I need you to design a tracked hoof trimming chute that one person drives through the barn by radio. Our customers trim dairy cows up to 900 kg, 40 in an eight-hour day, and hauling a chute from group to group costs them half the morning. We'd build 20 a year. It has to drive 500 m at 1.5 km/h or better without a cable or exhaust, over slatted floors and 1 in 10 ramps, through 1.9 m alleys and 2.6 m high doors. On the road it goes on a 3 m trailer bed rated for 2 t. At the work place there's 230 V from a 16 A IEC 60309 plug. Keep the on-board supply at 24 V and the main drive at 5.5 kW.

She walks in from behind, with no step over 150 mm, and leaves forwards through at least 620 mm. Give her 1.4 m of headroom. The neck hold must close to 210 mm or less and take 4.4 kN on one side. If she goes down, the machine carries all 900 kg. We need any leg drawn up and held (200 kg in front, 250 kg behind), and the cow raised at least 350 mm so the trimmer doesn't stoop. If the power fails, one person must get her out within two minutes. Expect slurry, hose-down and frost, and a 100 kg man's boot on anything near the floor.

Build cost should be about €30,000. We're a farm machinery welding shop with two welders and inch-size steel on the rack, and there's no money for moulds or press tools.

**Design reasoning**

**What the cow and the barn ask for**

The heavy case is a 900 kg cow that stops standing: 8.8 kN hanging in the machine. Next come 4.4 kN on one side of the neck hold and 2.45 kN on a hind leg. The barn and the trailer set the envelope: 1.9 m wide, 2.6 m high, 3 m long.

I start with where the tracks go. Under the floor, a track 300 high plus joist, plate and mat puts the cow's feet at about 367 mm. Beside the passage, the mat's top lies at 227. So the tracks stand outside, 1,450 apart on centres. The passage is 800 between the posts, the posts are 76.2 wide, and about 149 remains on each side for lift cylinders before the 200 wide track begins. That makes 1,650 overall.

**Raising the cow, not the tracks**

A scissor table under the floor is the obvious lift, but only 9 mm lies between the axle beams and the floor frame. Instead, four 50.8 square legs stand on the undercarriage and slide in the crush's four forward posts on acetal guides. The tracks stay on the ground and the crush rises 400.

The four cylinders must move together without electronics. On each side a 50/30 feeds a 40/22 in series. The first one's ring area is 1,963 - 707 = 1,256 mm², and the second one's piston is 1,257 mm², so they travel alike. A flow divider matches left to right. At 100 bar the two large pistons give 2 x 1,963 x 10 = 39 kN. Even the whole 1.6 t machine plus the cow weighs only 24.5 kN.

**One pump for fourteen motions**

Two tracks, lift, gate, belly winch, rear flap, four leg lifts and four hoof supports make fourteen motions. Electric drives would mean a sealed gearmotor and brake for each, and the winch alone needs about 2.5 kW for three seconds. One 5.5 kW, 24 V hydraulic pack with solenoid valves serves them all in turn. That suits the cost aim, and the check valves and spring brakes hold the loads when the power goes. The operator works by eye, so there are no encoders.

The tracks turn at 215 degrees a second. Eleven teeth at 72 pitch give 0.47 m/s, or 1.7 km/h. At that speed the pump gives 80 bar, or about 500 N m a motor. On a 126 mm pitch radius that pulls 4 kN per track, while the slope of a 1 in 10 ramp takes 1.6 kN from both together. For 500 m the pump runs 18 minutes; at its full 270 A that is 79 Ah of the 200 Ah in the two roof boxes.

**Holding the neck**

Hinged doors would sweep the alley in front. Sliding doors need room sideways, and there is just enough: fully open, the panels reach 809 from the centre line, inside the track's 825. Two cylinders would need matching, so one upright cylinder moves a yoke, and two links turn two long levers whose feet push the doors. A yoke stroke of 165 moves each door 262, and the slot runs from 183 to 707. With 6.1 kN on the yoke, each door presses with 6.1 x 165 / (2 x 262) = 1.9 kN on average, and more near the shut end.

The neck bar is 101.6 x 50.8 x 4.76 tube with its depth along the push. Held at floor and rod, 1,655 apart, and loaded at neck height, it sees about 1.77 kN m on 31,700 mm³, or 56 MPa in S235. Coved steel rollers run above and below a 38.1 rod, so the door cannot lift off. The panels are routed 19 mm HDPE, which needs no mould. Oversize holes round steel sleeves let them grow in the heat.

**Carrying her and her legs**

A band of 1.2 mm stainless spring steel, faced with 8 mm EPDM, lies flat on the floor until needed. Two ropes wind on drums on one shaft, so both sides rise together. At 55 mm to the rope's centre, the motor's 590 N m lifts 10.7 kN, or 1,090 kg. The 1,000 N m brake holds 1,850 kg. Each 10 mm rope carries 4.4 kN, and a knot in it still holds about 22 kN.

A leg cylinder pulls a sheave, so the hook travels twice the stroke and carries half the force: 3 kN in front, 5 kN behind. The hooks are milled aluminium with R10 edges. Behind, a steel fairlead on the flap takes the leg's side pull, which would otherwise bend the cylinder's rod. A plate then swings under the hoof; 250 kg at its outer edge, at 170 mm, is 417 N m, its own weight adds about 5, and the brake holds 450. At 190 mm the same leg would make 466 N m and the brake would slip, so the plate's flat ends short of that; only its lip, bent 75 degrees down, reaches about 211. The hind hook hangs at 145, so the middle of the hoof still lies on it.

**The way in**

The rear posts stand 775 behind the last track wheel. A 900 kg cow there makes 6.8 kN m, and I don't want the tracks alone to resist that. So the ramp's two ribs stand on the barn floor and prop the rear end as she steps on. The first step is about 102 high, or 122 over the first cleat, then the plate climbs at 18 degrees. For driving it folds up by hand and leaves about 10 degrees of departure angle.

**Making twenty a year**

Castings would need patterns, so nearly everything is sawn inch tube and laser-cut plate, welded in jigs. Posts, lugs and levers are S355; lighter rails and brackets are S235. Frames are zinc coated and powder coated, and every closed tube has 12.5 mm vents for the bath. Stainless goes mainly where cow or slurry rubs: side walls, band and hoof plates. Pin holes are reamed and threads tapped after welding, and shims take up what remains. Tracks, motors, cylinders, valves and batteries are bought.

**Hoses that follow the lift**

The track hoses must bridge the moving crush and the standing undercarriage. Between their two clamps the straight distance grows from 787 to 1,142 at full lift. I leave about 1,260 free, which keeps some 120 of slack. The lower clamp sits on a welded tab of 12.7 plate. A boot at its tip gives 1,000 N x 154 / 1,344 mm³ = 115 MPa, about half the 235 of S235. In 9.5 plate it would be 204.

**Assembly and service**

Undercarriage first, with rollers, motors and sprockets. The crush is lowered over the legs, the cylinders are pinned and the tracks go on. Mat, walls, ramp, batteries, winch, leg stations and flap follow, then the gate from the front, then valves, pump and cabinet. Valves and pipes sit on the roof, out of the cow's reach and open from above. The idler slides forward in its fork to free a track.

**Check**

- Width 1,650 and length about 2,700: met. Height 2,293 over the battery leads: met for driving. At full lift the work place needs about 2.7 m.
- Mass under 2 t: estimated at 1.6 t, to be weighed.
- Speed 1.7 km/h: met by calculation. 500 m on battery: 79 of 200 Ah, to be tested; whether the pump motor and its 15 l of oil stay cool enough for 18 minutes is to be worked out first. Slats and ramps: to be tested. The entry ramp's ribs are 9.5 thick and can drop into a slat gap, so they need foot plates, which aren't drawn yet.
- 24 V and 5.5 kW: met, as the pack is rated. Mains inlet, IEC 60309 16 A: met. Radio: met, with a receiver in the cabinet and a hand transmitter.
- Forty cows a day: about 1.5 minutes of pumping each is 6.8 Ah at full current, and the 40 A charger returns 8 Ah in the 12 minutes per cow. To be tested.
- Neck slot 183 (at most 210) and exit 707 (at least 620): met. Headroom 1,549 (at least 1,400) under the gate's yoke, which comes down as the doors open: met. Neck load: 56 MPa in the bar; the whole door is to be proof loaded.
- Step on the way in 122 at most: met. In front the 150 is missed: she steps down 243 from the door's floor rail, and that stays open until the step under Next is drawn.
- Carrying 900 kg, drawing up a leg and 400 of lift: the drives and brakes suffice by calculation; the frame is to be proof loaded. If she sits back at full lift, nothing props the rear end: missed.
- Hoof plates: 250 kg is held right out to a hind plate's edge, with 422 of the brake's nominal 450 N m. That spares only 6%, so it isn't shown until the maker confirms the least torque of a worn brake. Should the brake slip, the leg hangs in its hook.
- Release without power: opening the gate takes 1,257 mm² x 165 = 207 cm³, nine strokes of the hand pump, which also lowers legs, band and crush. Two minutes is to be tested.
- Boot load: hose tab 115 MPa; the lift switch's tab 1,000 N x 46.8 / 242 mm³ = 193 MPa, under 235; the sheet hoods are to be tested.
- Slurry, hose-down and frost: sealed bearings, coated frames and sealed electrics answer them; to be tested. Charging in frost is missed: LiFePO4 cells must not be charged below 0 °C, and they need a heater that the model lacks.
- Cost: not costed. One pump, one gate cylinder, stock steel and no tooling serve it. A priced parts list and the hours for two welders are to be set against the €30,000 before release.

Two weak spots remain. The lift cylinders stand at 200 and 1,100 behind the door faces, so a cow that sits back at full lift moves the load towards the rear pair; that needs a stability test. And the hose loops hang free and low, where slurry can reach them; they need a guard against it and against boots, still to be designed.

**Next**

None of these is in the model that follows yet. All hold up its release.

1. Two fold-out feet on the undercarriage, standing on the barn floor under the rear posts, since the lifted ramp props nothing. Their size and the load on the leg guides are to be worked out; they add mass.
2. A lift-off step in front of the doors, half as high as the floor rail, so that she goes down 122 twice. The depth of its tread, what keeps it from sliding as she pushes off, and where it rides are to be worked out.
3. Foot plates under the entry ramp's ribs, wider than a slat gap.
4. A heater for each battery, with charging locked out until the cells are above 0 °C.
5. A guard for the hose loops that leaves them free to move through the full lift.

design.py (build123d, millimetres) builds the pieces and their assembly, and ends with product, the parts list, where each made piece names the folder of its shop programs. Part 1 of 5:

FILE: design.py
"""Tracked hoof trimming chute. x across, y from the door faces to the rear, z up."""

import math
from contextlib import contextmanager
from functools import cache
from itertools import product as combinations

from build123d import *


# ---- Stock: sheet and plate by nearest millimetre, tube, bar ----
T1, T2, T2_7, T3, T5, T6, T8, T10, T13, T16, T19, T25 = 1.21, 1.9, 2.66, 3.04, 4.76, 6.35, 7.94, 9.53, 12.7, 15.88, 19.05, 25.4
SMALL, MID, BIG, WIDE, W3 = 31.75, 50.8, 76.2, 101.6, 3.175
SHAFT_D, SHAFT_BORE = 34.925, 35
RUBBER_T = 10
CLEAR = {3: 3.2, 5: 5.5, 6: 6.6, 8: 9, 10: 11, 12: 13.5}
PITCH = {3: 0.5, 5: 0.8, 6: 1, 8: 1.25, 10: 1.5, 12: 1.75, 16: 1.5}  # M16 x 1.5 is the rod end of ISO 4395
SINK = {10: 22.5, 12: 27}  # for ISO 10642 heads
WASHERS = {"Washer M8": (8.4, 16, 1.6), "Wide washer M8": (8.4, 24, 2), "Washer M12": (13, 24, 2.5)}  # ISO 7089 and ISO 7093
RIVET_HOLE, RIVET_NUT = {6: 9, 8: 11}, {6: (6, 16.5, 20), 8: (7, 20, 24)}  # rivet nuts in thin walls: start and end of the thread, length
SLEEVE = (8.4, 12, T19)  # it takes the screw's force through a plastic panel
RIVET_HEAD = (13, 1.5)  # of the flat-headed rivet nuts under the lids
THIN_NUT = {12: (18, 6), 16: (24, 8)}  # ISO 4035: across flats, height
VENT_D, VENT_AT = 12.5, 20
ROPE_CHAMFER, ANCHOR_HOLE = 2, 10.5
TAP_RUNOUT = 2  # pitches drilled under a blind thread

# ---- Pins, lugs and flange bearings ----
WHEEL_BORE = 20.2  # acetal on a pin, with room to shrink in frost
PIN_BORE, PIN_D, PIN_HEAD_D, PIN_HEAD_H, PIN_TAIL = 20, 19.9, 30, 5, 6
PIN_GRIP, SHEAVE_PIN_GRIP = 54, 34.2
SHIM = (20.1, 28, 1.5)  # DIN 988: a pack is chosen at each pin for what plate, welding and coat leave
CLIP_GROOVE_D, CLIP_GROOVE_W, CLIP_D, CLIP_T = 19, 1.3, 24.2, 1.2  # DIN 471 20 x 1.2
EYE_D, EYE_W = 44, 32
LUG_OFFSET = (EYE_W + 1 + T10) / 2  # a pair of lugs is welded on a spacer
LUG_ROOT, LUG_R, LUG_REACH = 54, 25, 44
FLANGE_BOLTS, FLANGE_T, FLANGE_BEARING_L = 120, 20, 51
UNIT_BOLTS, UNIT_T, UNIT_H, UNIT_L, UNIT_HOLE = 130, 16, 34, 44.4, 16  # self-aligning flange unit UCFL 207-22
UNIT_RING_R, UNIT_SCREW_AT, UNIT_SCREW_ANGLES, UNIT_SLOT = 23.4, 39, (30, 150), 21

# ---- Tracks ----
TRACK_X, TRACK_W, TRACK_R = 725, 200, 150
TRACK_PITCH, TRACK_LINKS, SPROCKET_TEETH = 72, 46, 11
TREAD_H, CARCASS_T, HORN_H = 16, 22, 20
WHEEL_R = TRACK_R - TREAD_H - CARCASS_T
WHEEL_BASE = (TRACK_LINKS - SPROCKET_TEETH) * TRACK_PITCH / 2
SPROCKET_Y = -35
IDLER_Y = SPROCKET_Y + WHEEL_BASE
TOOTH_TIP_R = 130
DRIVE_PILOT, DRIVE_PCD, DRIVE_BOLTS = 140, 160, 6
ROLLER_R, ROLLER_W, HUB_W = 55, 30, 72
ROLLER_Y = [150 + 170 * k for k in range(6)]
ROLLER_Z = TRACK_R - WHEEL_R + ROLLER_R
ROLLER_BEARING, IDLER_BEARING = (20, 47, 14), (25, 52, 15)  # 6204 and 6205
BEARING_PRESS, JOURNAL_PLAY = 0.02, 0.013  # N7 seats for the outer rings, which turn; g6 journals, on which the inner rings slide
LIP_SEAL_W, LIP_SEAL_ROOM, COLLAR_PLAY = 7, 7.5, 0.3  # DIN 3760 AS, outside each bearing
BEAM_Y, BEAM_L, BEAM_Z = 110, 960, 190
CHEEK_T = T13
CHEEK_OFFSET = (BIG + CHEEK_T) / 2
CHEEK_LOW, CHEEK_HIGH, CHEEK_END = 62, 210, 1300
IDLER_SLACK, IDLER_TAKE_UP, ADJUSTER_X = 35, 25, 65
GUARD_X, GUARD_R, GUARD_SLOT = 812, 98, (70, 40)
GUARD_STUD_Y, GUARD_STUD_Z = (235, 575, 915), 180
AXLE_BEAM_Z = 100
AXLE_BEAM_TOP = AXLE_BEAM_Z + MID
AXLE_BEAM_X = TRACK_X - BIG / 2 - CHEEK_T
TIE_Y, TIE_D, TIE_SOCKET_X, TIE_SOCKET_DEPTH = 25, 38.1, 307, 50
NOSE_X = 445
HOOD_W = 176
HOOD_PROFILE = [(-12, 287), (-100, 287), (-134, 244), (-134, 92), (-110, 66), (-70, 66)]
HOOD_SCREWS = [(-95, 150), (-40, 150)]

# ---- Crush frame ----
PASSAGE = 800
POST_X = (PASSAGE + BIG) / 2
OUT_X = PASSAGE / 2 + BIG
FRONT_Y, BAY = 200, 900
MID_Y, REAR_Y = FRONT_Y + BAY, FRONT_Y + 2 * BAY
FRAME_Z, HEAD_Z = 160, 1885
JOIST_TOP = FRAME_Z + MID
FLOOR_Z = JOIST_TOP + T6
ROOF_Z = HEAD_Z + BIG
RAIL_Z = HEAD_Z + BIG / 2
JOIST_PITCH = 300
SILL_X, HEADER_X = 600, 555
SIDE_RAIL_Z, SHELF_RAIL_Z = 1078, 1490
ROOF_BEAM_Y = (MID_Y, 1520, 1880)
BRACE_ANGLE, BRACE_Z = 58, 1100
MAT_Y, MAT_L, MAT_W, MAT_STRIP_Y = 232, 1768, 790, (252, 1352, 1955)
MAT_GROOVE, MAT_GROOVE_PITCH = (12, 3.5), 50
MAT_SCREWS = [(x, y) for y in MAT_STRIP_Y for x in (-300, 0, 300)]
DRAIN_Y, DRAIN_PITCH, DRAINS, DRAIN_SLOT = [REAR_Y - JOIST_PITCH * k for k in (0.5, 1.5)], 70, 10, (160, 22)
WALL_Y, WALL_L, WALL_Z, WALL_H = 1075, 960, 990, 1190
WALL_LIP, WALL_R, BATTEN_INSET = 28, 4, 10
BATTEN_PITCH, WALL_SCREW_Y = 230, (120, 380, 640, 900)
BATTEN_Z = [WALL_Z + (k - 1.5) * BATTEN_PITCH for k in range(4)]
WING_Y, WING_X, WING_Z, WING_H = 1968, 648, 905, 1310
WING_SCREW_Z = (-560, -280, 0, 280, 560)
WING_BOLT_X, SKIRT_X, SKIRT_Z = 622, 760, 200

# ---- Folding ramp ----
RAMP_Y, RAMP_Z = REAR_Y + MID / 2 + LUG_REACH, FRAME_Z + MID / 2
RAMP_W, RAMP_RUN, RAMP_RISE, RAMP_ANGLE = 700, (-24, 372), 27, 18  # its underside lies RAMP_RISE over the pins
RAMP_RIB_X, RAMP_LUG_OFFSET, RAMP_NOTCH, RAMP_PIN_HOLE = 190, 11.35, (40, 48), 20.5
RAMP_HEEL_CLEAR, RAMP_TOE_CLEAR = 10, 1
CLEAT_L, CLEAT_FIRST, CLEAT_PITCH, CLEATS = 660, 90, 88, 4

# ---- Lift ----
LIFT = 400
LEG_TOP, LEG_GUIDE_Z, POST_GUIDE_Z, GUIDE_H = 1000, 970, 250, 40
FRONT_RAM_X, MID_RAM_X, RAM_TOP_Z = OUT_X + LUG_REACH, 585, 835
RAM_FOOT_Z = AXLE_BEAM_TOP + LUG_REACH
RAM_NECK, RAM_CAP, RAM_PISTON, RAM_GLAND = 40, 55, 25, 25
MASTER_RAM, SLAVE_RAM = (50, 30), (40, 22)  # bore and rod; in series, the first one's ring feeds the second one's piston

# ---- Service loop of the track hoses ----
HOSE_CLAMP, HOSE_CLAMP_PITCH, HOSE_COVER_T = (53, 30, 26), 29, 3  # twin clamp DIN 3015-3, size 2
LOOP_X = 555  # between the lift cylinders' hoses and the track
UPPER_CLAMP_Y, UPPER_CLAMP_Z, LOWER_CLAMP_Y, LOWER_CLAMP_Z = 805, 885, 370, 200  # their seats, on the crush and on the undercarriage
LOOP_FEED_Z, LOOP_NECK_Z, LOOP_BELLY, LOOP_LOW, LOOP_R = 1000, 800, (965, 460), (750, 140), 200  # as it hangs with the crush down
HOSE_BRACKET_ROOT, HOSE_SEAT = (-28, 12), (70, 50)

# ---- Head gate ----
PANEL_IN, PANEL_OUT, PANEL_LOW, PANEL_TOP, PANEL_CORNER = 160, 575, 230, 2000, 60
NOTCH_X, NOTCH_Z, PANEL_EDGE_R = 357, 308, 8
PANEL_BOLTS = [(x, z) for z in (1720, 1392, 1010) for x in (232, 412)] + [(287, 580), (485, 580)]
NECK_X, NECK_LOW, NECK_TOP, DOOR_TOP = 120, 253, 1805, 1965
DOOR_BACK = T19 + T10
TRIM = 22.225
STILE_LOW, STILE_TOP, DOOR_RAIL_Z = 320, 1790, 384
ROD_Y, ROD_Z, ROD_D, ROD_X = DOOR_BACK + 23, 1887, 38.1, 549
STANDOFF_X, STANDOFF_NECK = (250, 465), 19
ROD_SCREW_SEAT = 15  # the heads lie sunk in the rod's front, where no roller runs
DOOR_ROLLER_X, DOOR_ROLLER_OFFSET = (140, 306), 44
DOOR_ROLLER_R, DOOR_ROLLER_W, DOOR_BEARING = 33, 38, (20, 42, 12)  # two 6004 carry the 6.7 kN with which a neck racks the door
GUIDE_RAIL_Y, GUIDE_RAIL_H = 51, 25.4
SHOE_X, SHOE_L, SHOE_W, SHOE_Z, SHOE_H, SHOE_SCREW_Z = 260, 140, 50, 221, 75, 275
SHOE_GROOVE, SHOE_GROOVE_H = T13 + 1, FLOOR_Z + GUIDE_RAIL_H + 4 - SHOE_Z
SHOE_SCREW_X = (-45, 45)
BACKING_Y = DOOR_BACK + MID + 2.5
BACKING_COUNTERBORE, BACKING_SUNK = 18, 10
BACKING_SCREWS = [(603, DOOR_RAIL_Z - 52), (603, DOOR_RAIL_Z + 52), (515, DOOR_RAIL_Z)]
LEVER_X, LEVER_Z, LEVER_Y = 605, 1885, 85
LEVER_TIP, LEVER_FOOT, LEVER_BOLT_ANGLE = (-93, 243), (-125, -985), 80
FOOT_ROLLER_D, FOOT_ROLLER_W, FOOT_PIN_D, SLOT_PLAY = 40, 45, 30, 0.45
CLEVIS_GAP, CLEVIS_ANGLE, CLEVIS_SPACER_AT = 13.8, -62, 62
LINK_Y = LEVER_Y + T13 + CLEVIS_GAP / 2
SLIDER_Y = LEVER_Y + T13 + CLEVIS_GAP + T25 / 2
YOKE_PIN_X, YOKE_Z, YOKE_X, YOKE_LOW = 37, 1966, 78, -50
LINK_RUN = (LEVER_X + LEVER_TIP[0] - YOKE_PIN_X, LEVER_Z + LEVER_TIP[1] - YOKE_Z)
LINK_L, LINK_W, LINK_BUSH_D = math.hypot(*LINK_RUN), 44, 25
SLIDER_X, SLIDER_SEAT, SLIDER_TOP, FORK_X = 62, 19, 135, 30
SEAT_SLOT_X, SEAT_SLOT_R = T25 / 2 + 0.2, 9  # the rod seat is welded into a slot of both yoke plates
ROD_THREAD_L, ROD_SHOULDER = 32, 10  # a jam nut lies between a rod's shoulder and its seat
YOKE_UP, YOKE_DOWN = 25, 140
MAST_Y = FRONT_Y - BIG / 2 - T13
GIB_X, GIB_W, GIB_Z, GIB_L = SLIDER_X + 0.3, 34, 2000, 220
GIB_SCREW_Z, GIB_FLOOR, GIB_COUNTERBORE = (-80, 0, 80), 21.5, 17
HEAD_BLOCK, HEAD_BOLTS, BLOCK_GLAND = (70, 50, 40), 46, 45
GATE_RAM_Z = YOKE_Z + SLIDER_SEAT + ROD_SHOULDER + YOKE_UP + 5 + YOKE_UP + YOKE_DOWN + BLOCK_GLAND + HEAD_BLOCK[2] / 2
GATE_RAM_Y = MAST_Y - T19 - HEAD_BLOCK[1] / 2  # on its pad the cylinder pulls in the plane of the links
MAST_PAD_HEAD, MAST_PAD_STEM, MAST_PAD_L = (72, 45), 50, 245
GATE_PORT = (22, GATE_RAM_Y - 42, 2042)

# ---- Belly support ----
BAND_Y, BAND_W, BAND_X, BAND_R, BAND_H = 830, 440, 375, 110, 420  # let down, it lies flat where the cow treads
BAND_Z = FLOOR_Z + RUBBER_T + 1
BAND_FACING_T, BAND_BOLT_Y, BAND_BOLT_Z = 8, (-180, -60, 60, 180), BAND_H - 25
HANGER_EYE, HANGER_CROWN, BELLY_LIFT = 130, 26, 900  # the band wraps the cow and hangs deeper than it lies
DRUM_R, DRUM_W, DRUM_FLANGE_R, BELLY_ROPE_D = 50, 58, 75, 10
DRUM_X = BAND_X + T10 / 2
DRUM_MID_X = DRUM_X - 6  # the dead turns lie inward of the rope's fall
WINCH_Y, WINCH_Z = BAND_Y - DRUM_R - BELLY_ROPE_D / 2, 2060
WINCH_PLATE_X, WINCH_MOTOR_X, ROPE_GUIDE_Z = 414, 618, 1925
COUPLING_X, COUPLING_L, COUPLING_D, COUPLING_HUB, COUPLING_SCREW_AT = 473, 140, 98, (70, 67), 22
KEY_W, KEY_H, KEY_L, KEY_SEAT = 10, 8, 63, 5  # DIN 6885 A 10 x 8
SAE_A, SAE_B = (82.55, 106.4), (101.6, 146)  # two-bolt flanges: pilot, bolt centres
WINCH_MOTOR_D, WINCH_MOTOR_L, SPLINE_END = 120, 190, 56
LIMIT_SCREW, LIMIT_STUB_L = 25, 14

# ---- Leg lifts and hoof supports ----
FRONT_STROKE, HIND_STROKE = 250, 300
SHEAVE_R, SHEAVE_W, ROPE_D, FORK_L = 40, 18.5, 8, 120
PULLEY_GAP, PULLEY_NECK, PULLEY_HEAD_L = SHEAVE_W + 1.1, 70, 46
LEG_RAM_X, LEG_RAM_Y = OUT_X + T16 + HEAD_BLOCK[1] / 2, 300
STATION_Z = SIDE_RAIL_Z + BIG / 2
STATION_X, STATION_Y = 755, (242, 525)
REST_X, REST_T, REST_W, REST_H, REST_CROWN, REST_BOLTS = (575, 672), 50, 160, 195, 140, 110
FRONT_HOOK_Z, HIND_HOOK_Z = 1088, 1055  # drawn right up, a hook clamps a leg of 45 to its rest
HOOK_T, HOOK_EDGE_R, HOOK_EYE_R, HOOK_THROAT, HOOK_SEAT, HOOK_SEAT_R, HOOK_BACK = 38.1, 10, 22, 88, 140, 22, 28
HOOK_NOSE = (90, -98)
HOOF_X, HOOF_Y, HOOF_Z = 562, 485, 850
HOOF_MOTOR_D, HOOF_MOTOR_L = 84, 200
HOOF_SHAFT_D, HOOF_SHAFT_L, HOOF_HUB_D, HOOF_HUB_L = 32, 62, 56, 50
HOOF_PLATE_W, HOOF_PLATE_H, HOOF_PLATE_RUN, HOOF_LIP, HOOF_LIP_ANGLE = 170, 45, (80, 170), 130, 75
HOOF_SWING = 70
TAIL_W, TAIL_RUN, STOP_PIN_D, STOP_PIN_L, STOP_PIN_R = 28, (40, 72), 22.225, 32, 60  # the arm's tail swings between two pins
STOP_PIN_ANGLE = HOOF_SWING / 2 + math.degrees(math.asin((TAIL_W + STOP_PIN_D) / 2 / STOP_PIN_R))

# ---- Rear flap ----
FLAP_Y, FLAP_Z, FLAP_SWING = 2130, 1925, 90
FLAP_TOP_Z, FLAP_LOW_Z, FLAP_MID_Z, FLAP_X = 1848, 1155, 1435, 375  # the hocks pass under the lower cross tube
FLAP_BACK = FLAP_Y + MID / 2
FLAP_SHAFT_X, CRANK_X, CRANK_R, CRANK_ANGLE = 545, -370, 220, 45
CRANK = (CRANK_R * math.cos(math.radians(CRANK_ANGLE)), CRANK_R * math.sin(math.radians(CRANK_ANGLE)))
FLAP_RAM_FOOT = (ROOF_BEAM_Y[1], ROOF_Z + LUG_REACH)
FLAP_RAM_RUN = (FLAP_Y + CRANK[0] - FLAP_RAM_FOOT[0], FLAP_Z + CRANK[1] - FLAP_RAM_FOOT[1])
FLAP_RAM_L, FLAP_STROKE, FLAP_RAM = math.hypot(*FLAP_RAM_RUN), 310, (63, 32)
RUMP_H, RUMP_SCREW_Z = 600, (-240, 0, 240)
FLAP_SIDE_LOW = 840
FLAP_SIDE_L, FLAP_CROSS_L = FLAP_TOP_Z - BIG / 2 - FLAP_SIDE_LOW, 2 * FLAP_X - MID
HIND_X, HIND_RAM_Y, HIND_RAM_Z = 200, FLAP_BACK + T16 + HEAD_BLOCK[1] / 2, 2005
HIND_RAM_X = HIND_X - SHEAVE_R  # both falls of the rope run along the rod, to the anchor and to the fairlead
ROPE_PLATE_Z, FAIRLEAD_Z, FAIRLEAD_D, FAIRLEAD_L, FAIRLEAD_BORE, FAIRLEAD_R = 1147, 1105, 38.1, 52, 16, 10
HIND_ARM_L, HIND_ARM_Z, HIND_HOOF_X, HIND_HOOF_Z = 145, 875, 345, 770
LEG_BAR_Y, LEG_BAR_D, LEG_BAR_R, LEG_BAR_ANGLE, LEG_BAR_STRAIGHT = 2272, 31.75, 50.8, 60, 40

# ---- Hydraulic supply ----
DECK_Y, DECK_L = 245, 435
DECK_Z, FOOT_T = ROOF_Z + T10, 10
BANK_X, BANK_Y, SECTION_PITCH, SECTIONS = 265, 420, 50, 7
BANK_END, BANK_SCREW = 190, (190, 105)
PORT_A, PORT_B, PORT_OUT, SOCKET_H, SOCKET_DEPTH, LOOM_Y, LOOM_Z = 225, 185, 85, 135, 15, 135, 88
PIPE_D, PIPE_WALL, PIPE_R = 12.7, 1.5, 38.1
PRESSURE_Y, RETURN_Y = -70, -35
LIFT_VALVE_SCREW = (38, 105)
SHELF_Y, SHELF_L, SHELF_HOLES = (560, 1000), 222, (530, 680)
SHELF_Z = SHELF_RAIL_Z + MID / 2
MOUNT_H, MOUNT_STUD_L = 15, 18
PACK_X, PACK_Y, PACK_Z, TANK_R, PUMP_MOTOR_R = 605, 400, 1665, 120, 92
LAMP_SCREWS = SHELF_HOLES[1] - SHELF_HOLES[0]
HAND_PUMP_X, HAND_PUMP_Y, HAND_PUMP_Z = 465, 1290, 1200  # on the left, behind the middle post
HAND_PUMP_SCREWS = [(a * 55, b * 45) for a in (1, -1) for b in (1, -1)]
HAND_PUMP_PORTS, HAND_PUMP_TOP = [(13 * (2.5 - k), 25) for k in range(6)], 55
RELEASE_PORTS = [(-82, 27), (-75, 59), (-68, 27), (-40, 27), (68, 27), (82, 27)]  # suction, gate, left legs, lift, right legs, winch

# ---- Electrics ----
BOX_X, BOX_Y, BOX_Z, BOX_L, BOX_H = 795, 515, 1845, 340, 222
BOX_W = BOX_X - OUT_X
BOX_SCREWS = [(y, z) for y in (-148, 148) for z in (-17, 17)]
BATTERY_SCREW_X, BATTERY_SCREW_Z, BATTERY_PLAY = (696, 754), 1955, 1.5
BATTERY_L = BOX_L - 2 * T3 - BATTERY_PLAY
TERMINAL_X, TERMINAL_Y, TERMINAL_H = 560, 95, 30
LID_H, LID_GAP, LID_SCREW_DROP, LID_SCREW_AT = 25, 2, 13, (-100, 100)
SEAL_T, SEAL_SQUEEZED = 6, 4
FRAME_EARTH, CABINET_EARTH, EARTH_LUG_T, EARTH_LUG_L = (-140, -60), (-298, 105), 2, 24
CABINET_X, CABINET_Y, CABINET = 500, 730, (660, 314, 226)  # length and inside
CABINET_Z = SHELF_Z + CABINET[1] / 2
BOARD, BOARD_AT, STANDOFF_H = (180, 110, 1.6), [(205, 68), (205, -68)], 12
BOARD_HOLE = [(x, y) for x in (-84, 84) for y in (-49, 49)] + [(x, y) for x in (-34, 34) for y in (-21, 21)]
RECEIVER_AT, CHARGER_AT, CONTACTOR_AT, FUSE_AT = (40, -75), (-180, -80), (-230, 35), (-70, 35)
RECEIVER_SCREW, CHARGER_SCREW, CONTACTOR_SCREW, FUSE_SCREW = 48, 120, 48, 62
ENTRY_AT, ENTRY_WINDOW, ENTRY_SCREW = (-150, 95), (240, 70), 135
ENTRY_HOLES = [(x, z) for z in (-18, 18) for x in (-100, -60, -20, 20, 60, 100)]
MAINS_X, MAINS_Y, MAINS_Z, MAINS_SCREWS = 705, REAR_Y - 25, 1790, [(-55, -110), (55, -110), (0, 10)]
BOARD_SUPPLY, BOARD_BUS, BOARD_INPUT, COIL_PITCH, COIL_Y, CLAMP_H = (-84, 24), (-84, -2), (-84, -26), 17, 49, 14  # terminals
STOP_Y, STOP_SCREW = 720, 48
REAR_STOP_X, REAR_STOP_Y, REAR_STOP_Z = 530, REAR_Y + BIG / 2 + T6, 1300
ISOLATOR_AT, ISOLATOR_SCREW, ISOLATOR_HOLE, ISOLATOR_POLE = (40, 125), 52, 58, 15  # in the cabinet's rear wall
SWITCH_X, SWITCH_Z, SWITCH_GAP, SWITCH_L, SWITCH_PITCH = 505, 190, 2.5, 60, 1  # M12 x 1, IEC 60947-5-2


# ======== Modelling helpers ========
def polar(r, degrees):
    return r * math.cos(math.radians(degrees)), r * math.sin(math.radians(degrees))


def rounded_path(points, radii, closed=False):
    """Lines and arcs through corners, each rounded with its radius."""
    points, count, marks = [Vector(p) for p in points], len(points), []
    for k, (corner, r) in enumerate(zip(points, radii)):
        if not r or not closed and k in (0, count - 1):
            marks.append((corner, None, corner))
            continue
        back, on = (points[k - 1] - corner).normalized(), (points[(k + 1) % count] - corner).normalized()
        half = math.radians(back.get_angle(on)) / 2
        marks.append((corner + back * (r / math.tan(half)), corner + (back + on).normalized() * (r / math.sin(half) - r), corner + on * (r / math.tan(half))))
    edges = []
    for k, (start, middle, end) in enumerate(marks):
        if middle is not None:
            edges.append(Edge.make_three_point_arc(start, middle, end))
        following = marks[(k + 1) % count][0]
        if (closed or k < count - 1) and (following - end).length > 1e-4:
            edges.append(Edge.make_line(end, following))
    return Wire(edges)


def outline(corners, plane=Plane.XY, origin=(0, 0)):
    """A face from corners (x, y) or (x, y, radius), measured from origin."""
    face = Face(rounded_path([(c[0] - origin[0], c[1] - origin[1]) for c in corners], [c[2] if len(c) > 2 else 0 for c in corners], closed=True))
    return plane * (face if face.normal_at().Z > 0 else -face)


def oblong(x0, x1, y0, y1, r=0):
    return [(x0, y0, r), (x1, y0, r), (x1, y1, r), (x0, y1, r)]


def mirrored(half):
    """The corners of a shape that is symmetric about the y axis, from its right half."""
    return half + [(-c[0], *c[1:]) for c in reversed(half) if c[0]]


def plate(corners, t, origin=(0, 0), mode=Mode.ADD):
    extrude(outline(corners, Plane.XY.offset(-t / 2), origin), amount=t, mode=mode)


def window(corners, origin=(0, 0)):
    plate(corners, 200, origin, Mode.SUBTRACT)


def holes(d, points, origin=(0, 0)):
    with Locations(*[(x - origin[0], y - origin[1]) for x, y in points]):
        Cylinder(d / 2, 200, mode=Mode.SUBTRACT)


def rope_hole(d, t, at=(0, 0)):
    """Chamfered on both faces."""
    r, c = d / 2, ROPE_CHAMFER
    section = outline([(0, -t / 2), (r + c, -t / 2), (r, c - t / 2), (r, t / 2 - c), (r + c, t / 2), (0, t / 2)], Plane.XZ)
    revolve(Pos(at) * section, Axis(Vector(at), Z), mode=Mode.SUBTRACT)


def boss(d, start, way, length, mode=Mode.ADD):
    with Locations(Plane(start, z_dir=way)):
        Cylinder(d / 2, length, align=(Align.CENTER, Align.CENTER, Align.MIN), mode=mode)


def bore(d, start, way, depth):
    boss(d, start, way, depth, Mode.SUBTRACT)


def block(x0, x1, y0, y1, z0, z1, r=0, mode=Mode.ADD):
    extrude(outline(oblong(x0, x1, y0, y1, r), Plane.XY.offset(z0)), amount=z1 - z0, mode=mode)


def hexagon(across, start, way, length, mode=Mode.ADD):
    extrude(outline([polar(across / math.sqrt(3), 60 * k) for k in range(6)], Plane(start, z_dir=way)), amount=length, mode=mode)


def turned(profile, mode=Mode.ADD):
    revolve(outline(profile, Plane.XZ), Axis.Z, mode=mode)


def box_tube(w, h, wall, length):
    """Hollow section along z, from 0 to length; corner radius twice the wall."""
    block(-w / 2, w / 2, -h / 2, h / 2, 0, length, 2 * wall)
    block(wall - w / 2, w / 2 - wall, wall - h / 2, h / 2 - wall, 0, length, wall, Mode.SUBTRACT)


def vents(width, way, *places):
    """Through both walls of a tube, next to each closed end, so that the zinc bath runs in and out (ISO 14713-2)"""
    for z in places:
        bore(VENT_D, Vector(0, 0, z) - Vector(way) * width / 2, way, width)


def closed_tube(w, h, wall, length, way):
    """A hollow section that is welded shut at both ends."""
    box_tube(w, h, wall, length)
    vents(max(w, h), way, VENT_AT, length - VENT_AT)


def round_edges(part, r):
    """The outline of a plate, on both faces."""
    faces = part.faces().filter_by(Plane.XY).sort_by(Axis.Z)
    fillet([*faces[0].outer_wire().edges(), *faces[-1].outer_wire().edges()], r)


def folded(points, t, r, width, plane=Plane.XZ):
    """Sheet folded along a line of points, which is its right-hand face; inside radius r."""
    points = [Vector(p) for p in points]
    normals = [Vector(a.Y - b.Y, b.X - a.X).normalized() for a, b in zip(points, points[1:])]
    right, left = [], []
    for k, p in enumerate(points):
        before, after = normals[max(k - 1, 0)], normals[min(k, len(normals) - 1)]
        q = p + (before + after) * (t / (1 + before.dot(after)))
        turn = before.cross(after).Z
        radii = (0, 0) if abs(turn) < 1e-9 else (r + t, r) if turn > 0 else (r, r + t)
        right.append((p.X, p.Y, radii[0]))
        left.append((q.X, q.Y, radii[1]))
    extrude(outline(right + left[::-1], plane.offset(-width / 2)), amount=width)


def pan(length, width, depth, t, r):
    """A tray with four walls folded up from z = 0; its corners, 0.3 open, are welded shut."""
    x, y, bend = length / 2, width / 2, r + t
    folded([(-x, depth), (-x, 0), (x, 0), (x, depth)], t, r, width - 2 * bend - 2 * t, Plane.XZ)
    folded([(-y, depth), (-y, 0), (y, 0), (y, depth)], t, r, length - 2 * bend - 2 * t, Plane.YZ)
    for s in (1, -1):
        block(*sorted((s * x, s * (x - t))), t + 0.3 - y, y - t - 0.3, bend + t, depth)
        block(t + 0.3 - x, x - t - 0.3, *sorted((s * y, s * (y - t))), bend + t, depth)


def bent_tube(points, d, wall, r):
    path = rounded_path(points, [r] * len(points))
    with BuildSketch(Plane(path @ 0, z_dir=path % 0)) as section:
        Circle(d / 2)
        if wall:
            Circle(d / 2 - wall, mode=Mode.SUBTRACT)
    sweep(section.sketch, path)


X, Y, Z = (1, 0, 0), (0, 1, 0), (0, 0, 1)
NX, NY, NZ = (-1, 0, 0), (0, -1, 0), (0, 0, -1)


# ======== Undercarriage ========
def make_axle_beam():
    with BuildPart() as beam:
        closed_tube(WIDE, MID, T5, 2 * AXLE_BEAM_X, X)
        for z in (100, 2 * AXLE_BEAM_X - 100):
            bore(10.5, (0, 0, z), NY, MID)  # drains
    return beam.part


def make_track_beam():
    with BuildPart() as beam:
        box_tube(BIG, BIG, T5, BEAM_L)
    return beam.part


def idler_fork():
    """The rear end of a track cheek, with the slot in which the idler axle is drawn back."""
    r, entry, end = IDLER_BEARING[0] / 2 + 0.2, IDLER_Y - IDLER_SLACK, IDLER_Y + IDLER_TAKE_UP
    return [(entry - r, CHEEK_LOW, 5), (entry - r, TRACK_R + r, r), (end + r, TRACK_R + r, r), (end + r, TRACK_R - r, r), (entry + r, TRACK_R - r, 5),
            (entry + r, 95, 5), (CHEEK_END, 110, 10), (CHEEK_END, 190, 10), (IDLER_Y, CHEEK_HIGH, 50)]


def roller_notches():
    """The roller axles bear up into these, in both cheeks."""
    r = ROLLER_BEARING[0] / 2 + 0.25
    return [c for y in ROLLER_Y for c in ((y - r, CHEEK_LOW, 2), (y - r, ROLLER_Z + r, r), (y + r, ROLLER_Z + r, r), (y + r, CHEEK_LOW, 2))]


def make_outer_cheek():
    origin = (SPROCKET_Y, TRACK_R)
    with BuildPart() as cheek:
        plate([(BEAM_Y, CHEEK_LOW, 10), *roller_notches(), *idler_fork(), (BEAM_Y, CHEEK_HIGH, 10)], CHEEK_T, origin)
    return cheek.part


def make_axle_keeper():
    """It bridges the outer cheek's notches, and the axles' ends are screwed to its bare face"""
    origin = (ROLLER_Y[0], ROLLER_Z)
    with BuildPart() as keeper:
        plate(oblong(ROLLER_Y[0] - 30, ROLLER_Y[-1] + 30, ROLLER_Z - 22, ROLLER_Z + 22, 5), T6, origin)
        holes(CLEAR[10], [(y, ROLLER_Z) for y in ROLLER_Y], origin)
    return keeper.part


def make_inner_cheek():
    origin, nose = (SPROCKET_Y, TRACK_R), 100
    with BuildPart() as cheek:
        plate([(SPROCKET_Y - nose, TRACK_R + nose, nose), (SPROCKET_Y - nose, TRACK_R - nose, nose), (30, TRACK_R - nose, 50), (90, CHEEK_LOW, 50), *roller_notches(), *idler_fork(),
               (130, CHEEK_HIGH, 50), (30, TRACK_R + nose, 50)], CHEEK_T, origin)
        holes(DRIVE_PILOT + 0.4, [(0, 0)])
        with PolarLocations(DRIVE_PCD / 2, DRIVE_BOLTS):
            Hole(CLEAR[10] / 2)
    return cheek.part


def make_adjuster_tab():
    with BuildPart() as tab:
        root = BIG / 2 + CHEEK_T - ADJUSTER_X
        plate([(root, -28), (20, -20, 8), (20, 20, 8), (root, 28)], T13)
        holes(CLEAR[12], [(0, 0)])
    return tab.part


GUARD_STUD_L = GUARD_X - TRACK_X - BIG / 2 - CHEEK_T


def make_guard_stud():
    with BuildPart() as stud:
        boss(25.4, (0, 0, 0), Z, GUARD_STUD_L)
        bore(10, (0, 0, GUARD_STUD_L), NZ, 22)
    return stud.part


def make_track_guard():
    origin = (SPROCKET_Y, TRACK_R)
    with BuildPart() as guard:
        plate(oblong(SPROCKET_Y - GUARD_R, IDLER_Y + GUARD_R, TRACK_R - GUARD_R, TRACK_R + GUARD_R, GUARD_R), T3, origin)
        for y in ROLLER_Y:
            window(oblong(y - GUARD_SLOT[0] / 2, y + GUARD_SLOT[0] / 2, ROLLER_Z - 10, ROLLER_Z - 10 + GUARD_SLOT[1], GUARD_SLOT[1] / 2), origin)
        holes(CLEAR[10], [(y, GUARD_STUD_Z) for y in GUARD_STUD_Y], origin)
    return guard.part


def make_sprocket():
    tooth = [(*polar(WHEEL_R - 8, -9), 0), (*polar(TOOTH_TIP_R, -3.5), 4), (*polar(TOOTH_TIP_R, 3.5), 4), (*polar(WHEEL_R - 8, 9), 0)]
    with BuildPart() as sprocket:
        Cylinder(WHEEL_R, T16)
        for k in range(SPROCKET_TEETH):
            extrude(outline(tooth, Plane.XY.offset(-T16 / 2).rotated((0, 0, 180 + 360 * k / SPROCKET_TEETH))), amount=T16)
        holes(DRIVE_PILOT + 0.4, [(0, 0)])
        with PolarLocations(DRIVE_PCD / 2, DRIVE_BOLTS):
            Hole(CLEAR[10] / 2)
    return sprocket.part


def seat_floor(bearing):
    """From the middle of a track wheel to the shoulder behind its seal and bearing."""
    return HUB_W / 2 - LIP_SEAL_ROOM - bearing[2]


def wheel_profile(r, bearing):
    """A wheel that runs between the track's guide horns, with a seat for a bearing and a seal at each end of its hub."""
    seat, hub, end, rim, floor = (bearing[1] - BEARING_PRESS) / 2, bearing[1] / 2 + 7.5, HUB_W / 2, ROLLER_W / 2, seat_floor(bearing)
    half = [(r, rim - 2), (r - 2, rim), (hub, rim), (hub, end - 1), (hub - 1, end), (seat + 0.5, end), (seat, end - 0.5), (seat, floor), (seat - 3, floor)]
    return half + [(x, -z) for x, z in reversed(half)]


def make_track_roller():
    with BuildPart() as roller:
        turned(wheel_profile(ROLLER_R, ROLLER_BEARING))
    return roller.part


def make_idler():
    with BuildPart() as idler:
        turned(wheel_profile(WHEEL_R, IDLER_BEARING))
        with PolarLocations(72, 8):
            Hole(12.5)
    return idler.part


def axle_profile(bearing, low, high):
    r, collar = (bearing[0] - JOURNAL_PLAY) / 2, seat_floor(bearing) - COLLAR_PLAY / 2
    return [(0, low), (r - 1, low), (r, low + 1), (r, -collar), (r + 3, -collar), (r + 3, collar), (r, collar), (r, high - 1), (r - 1, high), (0, high)]


ROLLER_AXLE_END = BIG / 2 + CHEEK_T
ROLLER_AXLE, IDLER_AXLE = axle_profile(ROLLER_BEARING, -ROLLER_AXLE_END, ROLLER_AXLE_END), axle_profile(IDLER_BEARING, -ADJUSTER_X - 15, ADJUSTER_X + 15)


def make_roller_axle():
    with BuildPart() as axle:
        turned(ROLLER_AXLE)
        bore(10, (0, 0, ROLLER_AXLE_END), NZ, 22)
    return axle.part


def make_idler_axle():
    with BuildPart() as axle:
        turned(IDLER_AXLE)
        for z in (-ADJUSTER_X, ADJUSTER_X):
            bore(12, (-20, 0, z), X, 40)
    return axle.part


def make_nose_arm():
    origin, root = (TIE_Y, TRACK_R), FRONT_Y - WIDE / 2
    with BuildPart() as arm:
        plate([(root, AXLE_BEAM_Z + 4), (root, AXLE_BEAM_TOP - 1), (58, AXLE_BEAM_TOP - 1, 5), (55, 182, 20), (-118, 182, 15), (-118, 118, 15), (0, AXLE_BEAM_Z + 4, 50)], T10, origin)
        holes(CLEAR[12], [(0, 0)])
        holes(8, HOOD_SCREWS, origin)
    return arm.part


TIE_SOCKET_L = NOSE_X - TIE_SOCKET_X


def tie_socket_profile():
    r, seat, end, floor = 25, TIE_D / 2 + 0.2, TIE_SOCKET_L, TIE_SOCKET_L - TIE_SOCKET_DEPTH
    return [(0, 0), (r - 1, 0), (r, 1), (r, end - 2), (r - 2, end), (seat + 1, end), (seat, end - 1), (seat, floor), (0, floor)]


def make_tie_socket():
    with BuildPart() as socket:
        turned(tie_socket_profile())
        bore(12, (0, 0, 0), Z, 22)
    return socket.part


TIE_L = 2 * (TIE_SOCKET_X + TIE_SOCKET_DEPTH) - 1


def make_cross_rod():
    with BuildPart() as rod:
        boss(TIE_D, (0, 0, 0), Z, TIE_L)
        bore(TIE_D - 2 * W3, (0, 0, 0), Z, TIE_L)
    return rod.part


def make_motor_hood():
    with BuildPart() as hood:
        folded([(y - SPROCKET_Y, z - TRACK_R) for y, z in HOOD_PROFILE], T2_7, 4, HOOD_W)
    return hood.part


def make_hood_side():
    origin = (SPROCKET_Y, TRACK_R)
    with BuildPart() as side:
        plate([(*HOOD_PROFILE[0], 2), *[(*p, 4 + T2_7) for p in HOOD_PROFILE[1:-1]], (HOOD_PROFILE[0][0], HOOD_PROFILE[-1][1], 5)], T2_7, origin)
        holes(CLEAR[8], HOOD_SCREWS, origin)
    return side.part


# ======== Lift ========
def make_lift_leg():
    with BuildPart() as leg:
        box_tube(MID, MID, T5, LEG_TOP - AXLE_BEAM_TOP)
        bore(8, (0, -MID / 2, LEG_GUIDE_Z - AXLE_BEAM_TOP), Y, MID)
        bore(10.5, (-MID / 2, 0, 25), X, MID)  # drain
    return leg.part


GUIDE_OUT, GUIDE_IN = BIG / 2 - T5 - 0.8, MID / 2 + 0.8  # the legs are tacked while they stand in their posts
GUIDE_RELIEF, GUIDE_LEAD_IN = (24, 3), 2  # a post is set with its weld seam to the side, where the relief clears the bead


def make_leg_guide():
    g, (width, depth) = GUIDE_OUT, GUIDE_RELIEF
    with BuildPart() as guide:
        plate(mirrored([(0, depth - g, 12), (width / 2, -g, 8), (g, -g, 6), (g, g, 6), (width / 2, g, 8), (0, g - depth, 12)]), GUIDE_H)
        round_edges(guide, GUIDE_LEAD_IN)
        window(oblong(-GUIDE_IN, GUIDE_IN, -GUIDE_IN, GUIDE_IN, 9))
        bore(8.2, (-GUIDE_OUT, 0, 0), X, 2 * GUIDE_OUT)
    return guide.part


def lug(reach, root=LUG_ROOT):
    plate([(-reach, -root / 2), (LUG_R, -LUG_R, LUG_R - 1), (LUG_R, LUG_R, LUG_R - 1), (-reach, root / 2)], T10)
    holes(PIN_BORE, [(0, 0)])


def make_short_lug():
    with BuildPart() as short:
        lug(LUG_REACH)
    return short.part


def make_long_lug():
    with BuildPart() as long:
        lug(MID_RAM_X - OUT_X, 2 * LUG_ROOT)
    return long.part


def clip_end(r, grip):
    """The tail of a pin, with the groove for a circlip DIN 471."""
    groove, end = CLIP_GROOVE_D / 2, -grip - PIN_TAIL
    return [(0, end), (r - 1.5, end), (r, end + 1.5), (r, -grip - CLIP_GROOVE_W), (groove, -grip - CLIP_GROOVE_W), (groove, -grip), (r, -grip)]


def pin_profile(grip):
    r, head = PIN_D / 2, PIN_HEAD_D / 2
    return [*clip_end(r, grip), (r, 0), (head, 0), (head, PIN_HEAD_H - 1), (head - 1, PIN_HEAD_H), (0, PIN_HEAD_H)]


def make_clevis_pin():
    with BuildPart() as pin:
        turned(pin_profile(PIN_GRIP))
    return pin.part


def make_sheave_pin():
    with BuildPart() as pin:
        turned(pin_profile(SHEAVE_PIN_GRIP))
    return pin.part


# ======== Crush frame ========
POST_L = HEAD_Z - FRAME_Z
TOP_RAIL_Y = FRONT_Y + BIG / 2


def make_lift_post():
    with BuildPart() as post:
        box_tube(BIG, BIG, T5, POST_L)
        bore(8, (0, -BIG / 2, POST_GUIDE_Z - FRAME_Z), Y, BIG)
        vents(BIG, Y, POST_L - VENT_AT)
    return post.part


def make_rear_post():
    with BuildPart() as post:
        box_tube(BIG, BIG, T5, POST_L)
        for z in WING_SCREW_Z[::2]:
            bore(RIVET_HOLE[8], (BIG / 2, 0, WING_Z + z - FRAME_Z), NX, T5)
        vents(BIG, Y, POST_L - VENT_AT)
    return post.part


def make_floor_rail():
    with BuildPart() as rail:
        closed_tube(BIG, MID, T5, BAY - BIG, X)
        bore(10.5, (0, 0, (BAY - BIG) / 2), NY, MID)  # drain
    return rail.part


def make_floor_joist():
    with BuildPart() as joist:
        closed_tube(MID, MID, W3, PASSAGE, X)
        bore(10.5, (0, 0, PASSAGE / 2), NY, MID)  # drain
    return joist.part


def make_sill():
    with BuildPart() as sill:
        box_tube(WIDE, MID, T5, 2 * SILL_X)
    return sill.part


def make_header():
    with BuildPart() as header:
        box_tube(BIG, BIG, T5, 2 * HEADER_X)
    return header.part


def make_top_rail():
    with BuildPart() as rail:
        box_tube(BIG, BIG, T5, 2 * BAY)
        for y, z in BOX_SCREWS:
            bore(RIVET_HOLE[8], (BIG / 2, z, BOX_Y + y - TOP_RAIL_Y), NX, T5)
        for y in (-LIMIT_SCREW, LIMIT_SCREW):
            bore(RIVET_HOLE[8], (BIG / 2, 0, WINCH_Y + y - TOP_RAIL_Y), NX, T5)
        vents(BIG, Y, VENT_AT)
    return rail.part


def make_roof_beam():
    with BuildPart() as beam:
        closed_tube(BIG, BIG, T5, PASSAGE, Y)
        for x in (-LAMP_SCREWS / 2, LAMP_SCREWS / 2):
            bore(RIVET_HOLE[8], (BIG / 2, 0, PASSAGE / 2 + x), NX, T5)
    return beam.part


def make_side_rail():
    with BuildPart() as rail:
        closed_tube(MID, BIG, T5, BAY - BIG, X)
        for y in (-STOP_SCREW, STOP_SCREW):
            bore(RIVET_HOLE[6], (MID / 2, 0, STOP_Y + y - TOP_RAIL_Y), NX, T5)
    return rail.part


BRACE_L = (BAY - BIG) / math.cos(math.radians(BRACE_ANGLE))


def make_brace():
    with BuildPart() as brace:
        with BuildSketch():
            RectangleRounded(MID, MID, 2 * W3)
            RectangleRounded(MID - 2 * W3, MID - 2 * W3, W3, mode=Mode.SUBTRACT)
        extrude(amount=BRACE_L / 2 + BIG, both=True)
        mitre = Vector(-math.sin(math.radians(BRACE_ANGLE)), 0, math.cos(math.radians(BRACE_ANGLE)))
        for s in (1, -1):
            split(bisect_by=Plane((0, 0, s * BRACE_L / 2), z_dir=mitre * -s))
        vents(MID, Y, 2 * VENT_AT - BRACE_L / 2, BRACE_L / 2 - 2 * VENT_AT)
    return brace.part


def make_floor_plate():
    edge, apron, end = PASSAGE / 2 - 8, FRONT_Y - BIG / 2 - 12, REAR_Y + MID / 2 - 8
    with BuildPart() as floor:
        plate(mirrored([(SILL_X - 4, 35, 5), (SILL_X - 4, apron, 5), (edge, apron, 5), (edge, end, 5)]), T6)
        with BuildSketch(Plane.XY.offset(-T6)):  # drain grid
            with Locations(*[(0, y) for y in DRAIN_Y]):
                with GridLocations(DRAIN_PITCH, 0, DRAINS, 1):
                    SlotOverall(*DRAIN_SLOT, rotation=90)
        extrude(amount=2 * T6, mode=Mode.SUBTRACT)
        holes(RIVET_HOLE[8], MAT_SCREWS)
    return floor.part


def make_mat_strip():
    with BuildPart() as strip:
        plate(oblong(-MAT_W / 2 + 20, MAT_W / 2 - 20, -20, 20, 5), T3)
        holes(CLEAR[8], [(x, 0) for x, y in MAT_SCREWS[:3]])
    return strip.part


CLEAT_AT = [CLEAT_FIRST + k * CLEAT_PITCH for k in range(CLEATS)]


def make_ramp():
    """y runs down the slope from the pins; the notches pass the lugs when it is folded up."""
    (start, end), (width, depth) = RAMP_RUN, RAMP_NOTCH
    near, far = RAMP_RIB_X - width / 2, RAMP_RIB_X + width / 2
    with BuildPart() as ramp:
        plate(mirrored([(near, start, 3), (near, depth, 3), (far, depth, 3), (far, start, 3), (RAMP_W / 2, start, 10), (RAMP_W / 2, end, 20)]), T6)
        with Locations(*[(0, y - CLEAT_PITCH / 4) for y in CLEAT_AT[1:]]):
            with GridLocations(RAMP_RIB_X / 2, 0, 6, 1):
                Hole(11)
    return ramp.part


def make_ramp_cleat():
    with BuildPart() as cleat:
        block(-T13 / 2, T13 / 2, -T13 / 2, T13 / 2, 0, CLEAT_L)
    return cleat.part


def make_ramp_rib():
    """Toe and heel stand on the barn floor as the cow steps on; with the crush lifted, the tail bears under the last joist."""
    under = lambda run: tuple(Vector(run, RAMP_RISE).rotate(Axis.Z, -RAMP_ANGLE))[:2]
    toe, heel, tail = RAMP_TOE_CLEAR - RAMP_Z, RAMP_HEEL_CLEAR - RAMP_Z, FRAME_Z - RAMP_Z
    with BuildPart() as rib:
        plate([under(RAMP_RUN[0] + 8), under(RAMP_RUN[1] - 10), (350, toe, 8), (290, toe, 8), (265, -120, 30), (85, -75, 40), (55, heel, 8), (-10, heel, 8), (-25, -70, 30), (-60, -50, 8), (-60, tail),
               (-34, tail, 3), (-27, 16, 15)], T10)
        holes(RAMP_PIN_HOLE, [(0, 0)])
    return rib.part


def make_batten():
    with BuildPart() as batten:
        box_tube(SMALL, SMALL, W3, WALL_L - 2 * BATTEN_INSET)
        for y in WALL_SCREW_Y:
            bore(RIVET_HOLE[6], (SMALL / 2, 0, y - BATTEN_INSET), NX, W3)
    return batten.part


def make_side_wall():
    """Its edges are turned away from the cow all round, and cover the battens' ends."""
    with BuildPart() as wall:
        pan(WALL_H, WALL_L, WALL_LIP, T2, WALL_R)
        holes(CLEAR[6] + 0.9, [(z - WALL_Z, y - WALL_L / 2) for z in BATTEN_Z for y in WALL_SCREW_Y])
    return wall.part


def make_wing():
    with BuildPart() as wing:
        folded([(0, 58), (0, 0), (WING_X - OUT_X, 0)], T5, 5, WING_H)
        holes(CLEAR[8], [(WING_BOLT_X - OUT_X, z) for z in WING_SCREW_Z])
        for z in WING_SCREW_Z[::2]:
            bore(CLEAR[8], (0, z, REAR_Y - WING_Y), X, T5)
    return wing.part


def make_wing_skirt():
    origin, top = (WING_BOLT_X, WING_Z), WING_Z + WING_H / 2
    with BuildPart() as skirt:
        plate([(OUT_X + 20, SKIRT_Z, 10), (SKIRT_X - 35, SKIRT_Z, 20), (SKIRT_X, SKIRT_Z + 90, 40), (SKIRT_X, top, 15), (OUT_X + 20, top, 10)], RUBBER_T, origin)
        holes(CLEAR[8] + 1, [(0, z) for z in WING_SCREW_Z])
    return skirt.part


def make_skirt_strip():
    with BuildPart() as strip:
        plate(oblong(-20, 20, WING_SCREW_Z[0] - 40, WING_SCREW_Z[2] + 40, 5), T3)
        holes(CLEAR[8], [(0, z) for z in WING_SCREW_Z[:3]])
    return strip.part


BUMPER_OUTLINE = [(595, 1125, 15), (808, 1125, 15), (808, 1520, 200), (765, 1620, 70), (675, 1620, 40), (595, 1520, 30)]

def make_wing_bumper():
    with BuildPart() as bumper:
        plate(BUMPER_OUTLINE, T19, (WING_BOLT_X, WING_Z))
        holes(CLEAR[8] + 1, [(0, z) for z in WING_SCREW_Z[3:]])
    return bumper.part


# ======== Head gate ========
def make_pivot_plate():
    origin = (LEVER_X, LEVER_Z)
    with BuildPart() as pivot:
        plate([(OUT_X + 14, HEAD_Z + 14, 5), (HEADER_X - 5, HEAD_Z + 14, 5), (LEVER_X - 40, LEVER_Z - 42, 30), (LEVER_X + 45, LEVER_Z - 42, 35), (LEVER_X + 45, LEVER_Z + 35, 35),
               (HEADER_X + 20, ROOF_Z - 12, 30), (OUT_X + 14, ROOF_Z - 12, 5)], T13, origin)
        holes(SHAFT_BORE + 0.3, [(0, 0)])
    return pivot.part


PIVOT_L = 176


def make_lever_pivot():
    with BuildPart() as pivot:
        boss(SHAFT_D, (0, 0, 0), Z, PIVOT_L)
        bore(10, (0, 0, PIVOT_L), NZ, 22)
    return pivot.part


def countersunk(d, points, top):
    """Holes for ISO 10642 heads, in the face at z = top."""
    with Locations(*[(x, y, top) for x, y in points]):
        CounterSinkHole(CLEAR[d] / 2, SINK[d] / 2, counter_sink_angle=90)


def make_pivot_cap():
    with BuildPart() as cap:
        Cylinder(32.5, T10)
        countersunk(10, [(0, 0)], T10 / 2)
    return cap.part


def make_gate_lever():
    (tx, tz), (fx, fz) = LEVER_TIP, LEVER_FOOT
    with BuildPart() as lever:
        plate([(tx + 14, tz + 40, 27), (tx - 40, tz + 14, 27), (-54, 105, 80), (-54, -25, 80), (-140, -215, 150), (fx - 28, fz - 28, 27), (fx + 28, fz - 28, 27), (-40, -220, 150), (92, 8, 45)], T13)
        holes(SHAFT_BORE + 2, [(0, 0)])
        holes(CLEAR[12], [polar(s * FLANGE_BOLTS / 2, LEVER_BOLT_ANGLE) for s in (1, -1)])
        holes(PIN_BORE, [LEVER_TIP])
        holes(FOOT_PIN_D, [LEVER_FOOT])
    return lever.part


def make_clevis_cheek():
    with BuildPart() as cheek:
        plate([(-23, -23, 23), (CLEVIS_SPACER_AT + 18, -23, 5), (CLEVIS_SPACER_AT + 18, 23, 5), (-23, 23, 23)], T13)
        holes(PIN_BORE, [(0, 0)])
    return cheek.part


def make_clevis_spacer():
    with BuildPart() as spacer:
        plate(oblong(-20, 20, -CLEVIS_GAP / 2, CLEVIS_GAP / 2), T13)
    return spacer.part


def make_gate_link():
    r = LINK_W / 2
    with BuildPart() as link:
        plate(oblong(-r, LINK_L + r, -r, r, r), T13)
        holes(LINK_BUSH_D, [(0, 0), (LINK_L, 0)])
    return link.part


def pin_wheel(rim, bore_d=WHEEL_BORE):
    """A profile from its rim, listed with rising z, and a bore for a pin."""
    r, half = bore_d / 2, rim[-1][1]
    return [*rim, (r + 0.5, half), (r, half - 0.5), (r, 0.5 - half), (r + 0.5, -half)]


def plain_rim(r, width, chamfer):
    return [(r - chamfer, -width / 2), (r, chamfer - width / 2), (r, width / 2 - chamfer), (r - chamfer, width / 2)]


def grooved_rim(r, width, root, mouth, floor):
    return [(r, -width / 2), (r, -mouth / 2), (root, -floor / 2), (root, floor / 2), (r, mouth / 2), (r, width / 2)]


LINK_BUSH = pin_wheel(plain_rim(LINK_BUSH_D / 2 + 0.025, T13, 0.5), PIN_BORE)


def make_link_bush():
    with BuildPart() as bush:
        turned(LINK_BUSH)
    return bush.part


def make_yoke_plate():
    """The notch over the rod seat's slot lets a spanner reach the jam nut."""
    top, floor = 26, SLIDER_SEAT - T25
    with BuildPart() as yoke:
        plate(mirrored([(YOKE_X, YOKE_LOW, 10), (YOKE_X, top, 10), (FORK_X, top, 2), (FORK_X, SLIDER_SEAT, 3), (SEAT_SLOT_X, SLIDER_SEAT), (SEAT_SLOT_X, floor)]), T13)
        holes(PIN_BORE, [(-YOKE_PIN_X, 0), (YOKE_PIN_X, 0)])
    return yoke.part


SLIDER_SLOT_FLOOR = SLIDER_SEAT - T25 - SEAT_SLOT_R


def make_yoke_slider():
    with BuildPart() as slider:
        plate(mirrored([(SLIDER_X, YOKE_LOW, 5), (SLIDER_X, SLIDER_TOP, 5), (FORK_X, SLIDER_TOP, 5), (FORK_X, SLIDER_SEAT, 9),
                        (SEAT_SLOT_X, SLIDER_SEAT), (SEAT_SLOT_X, SLIDER_SLOT_FLOOR, SEAT_SLOT_R)]), T25)
        holes(PIN_BORE, [(-YOKE_PIN_X, 0), (YOKE_PIN_X, 0)])
    return slider.part


def make_rod_seat():
    """It bridges the yoke between the eyes of the links, and takes the gate cylinder's rod"""
    with BuildPart() as seat:
        block(-T25 / 2, T25 / 2, LEVER_Y - GATE_RAM_Y, SLIDER_Y + T25 / 2 - GATE_RAM_Y, -T25, 0)
        holes(16, [(0, 0)])
    return seat.part


def make_mast():
    origin, wide = (0, GIB_Z), GIB_X + GIB_W + 4
    with BuildPart() as mast:
        plate(mirrored([(wide, HEAD_Z + 2, 5), (wide, GIB_Z + GIB_L / 2 + 5, 15), (40, GATE_RAM_Z - 40, 30), (40, GATE_RAM_Z + 20, 10)]), T13, origin)
        holes(8, [(s * (GIB_X + GIB_W / 2), z) for s in (1, -1) for z in GIB_SCREW_Z])
    return mast.part


def make_mast_pad():
    """The gate cylinder is bolted to its head; its stem stiffens the mast, between the prongs of the slider."""
    (width, height), half, top = MAST_PAD_HEAD, MAST_PAD_STEM / 2, HEAD_BLOCK[2] / 2 - 4
    with BuildPart() as pad:
        plate(mirrored([(half, top - MAST_PAD_L, 5), (half, top - height - 20, 20), (width / 2, top - height, 20), (width / 2, top, 6)]), T19)
        holes(12, [(s * HEAD_BOLTS / 2, 0) for s in (1, -1)])
    return pad.part


GIB_T = MAST_Y - SLIDER_Y + T25 / 2 - 0.7


def make_yoke_gib():
    with BuildPart() as gib:
        plate(oblong(-GIB_W / 2, GIB_W / 2, -GIB_L / 2, GIB_L / 2, 3), GIB_T)
        with Locations(*[(0, z, GIB_T / 2) for z in GIB_SCREW_Z]):
            CounterBoreHole(CLEAR[8] / 2, GIB_COUNTERBORE / 2, GIB_T - GIB_FLOOR)
    return gib.part


ROD_SINK = SINK[10] + ROD_D - 2 * ROD_SCREW_SEAT
ROD_SCREW_AT = [ROD_X + s * x for s in (1, -1) for x in STANDOFF_X]


def make_door_rod():
    with BuildPart() as rod:
        boss(ROD_D, (0, 0, 0), Z, 2 * ROD_X)
        with Locations(*[Plane((-ROD_D / 2, 0, z), z_dir=NX) for z in ROD_SCREW_AT]):
            CounterSinkHole(CLEAR[10] / 2, ROD_SINK / 2, ROD_D, 90)
    return rod.part


STANDOFF_THREAD_END = 38


def make_rod_standoff():
    """The rod is screwed into its bed, so that no weld bead stands in the rollers' way."""
    root, half = FRONT_Y - BIG / 2 - ROD_Y, STANDOFF_NECK / 2
    with BuildPart() as standoff:
        plate([(15, -half), (root, -half), (root, 62), (root - 15, 62, 5), (66, 32, 10), (42, 30, 10), (24, half, 3), (15, half)], T16)
        holes(ROD_D, [(0, 0)])
        bore(10, (0, 0, 0), X, STANDOFF_THREAD_END)
    return standoff.part


def make_guide_rail():
    with BuildPart() as rail:
        block(-T13 / 2, T13 / 2, -GUIDE_RAIL_H / 2, GUIDE_RAIL_H / 2, 0, 2 * SILL_X - 24)
    return rail.part


def make_backing_plate():
    origin = BACKING_SCREWS[0]
    with BuildPart() as backing:
        plate([(OUT_X - 10, 308, 5), (625, 308, 20), (665, 385, 20), (665, 555, 10), (OUT_X - 10, 555, 5)], T10, origin)
        window(oblong(560, 647, 468, 528, 8), origin)
        holes(8, BACKING_SCREWS, origin)
    return backing.part


def make_backing_arm():
    with BuildPart() as arm:
        plate([(0, -100), (FRONT_Y + 15 - BACKING_Y - T19 - T10, -80, 10), (FRONT_Y + 15 - BACKING_Y - T19 - T10, 80, 10), (0, 100)], T10)
    return arm.part


BACKING_PAD_OUTLINE = [(485, 310, 10), (623, 310, 15), (623, 458, 15), (485, 458, 10)]


def make_backing_pad():
    origin = (BACKING_SCREWS[0][0], DOOR_RAIL_Z)
    with BuildPart() as pad:
        plate(BACKING_PAD_OUTLINE, T19, origin)
        with Locations(*[(x - origin[0], z - origin[1], T19 / 2) for x, z in BACKING_SCREWS]):
            CounterBoreHole(CLEAR[8] / 2, BACKING_COUNTERBORE / 2, BACKING_SUNK)
    return pad.part


STILE_X = LEVER_X + LEVER_FOOT[0] + FOOT_ROLLER_D / 2 + SLOT_PLAY
DOOR_ROLLERS = [(x, ROD_Z + s * DOOR_ROLLER_OFFSET) for x in DOOR_ROLLER_X for s in (1, -1)]


def make_door_plate_right():
    origin, inner, outer = (NECK_X, PANEL_LOW), NECK_X + MID + 18, STILE_X - 15
    with BuildPart() as door:
        plate([(NECK_X, PANEL_LOW + 2, 5), (NOTCH_X - 10, PANEL_LOW + 2, 5), (NOTCH_X - 10, NOTCH_Z + 4, 10), (STILE_X + MID + 10, NOTCH_Z + 4, 5), (STILE_X + MID + 10, DOOR_TOP, 50), (NECK_X, DOOR_TOP, 5)], T10, origin)
        for low, high in ((430, 545), (615, 800), (1045, 1357), (1427, 1685)):  # lightening windows
            window(oblong(inner, outer, low, high, 30), origin)
        window(oblong(inner, 385, 840, 975, 30), origin)
        holes(8, PANEL_BOLTS, origin)
        holes(8, [(SHOE_X + x, SHOE_SCREW_Z) for x in SHOE_SCREW_X], origin)
        countersunk(12, [(x - origin[0], z - origin[1]) for x, z in DOOR_ROLLERS], T10 / 2)
    return door.part


def make_door_plate_left():
    with BuildPart() as door:
        add(make_door_plate_right())
        mirror(about=Plane.YZ, mode=Mode.REPLACE)
    return door.part


def make_neck_bar():
    with BuildPart() as bar:
        box_tube(MID, WIDE, T5, NECK_TOP - NECK_LOW)
    return bar.part


def make_door_stile():
    with BuildPart() as stile:
        box_tube(MID, MID, W3, STILE_TOP - STILE_LOW)
    return stile.part


def make_door_rail():
    with BuildPart() as rail:
        closed_tube(MID, MID, W3, STILE_X - NECK_X - MID, Y)
    return rail.part


SLOT_BAR_L = 140


def make_slot_bar():
    with BuildPart() as bar:
        box_tube(MID, MID, W3, SLOT_BAR_L)
    return bar.part
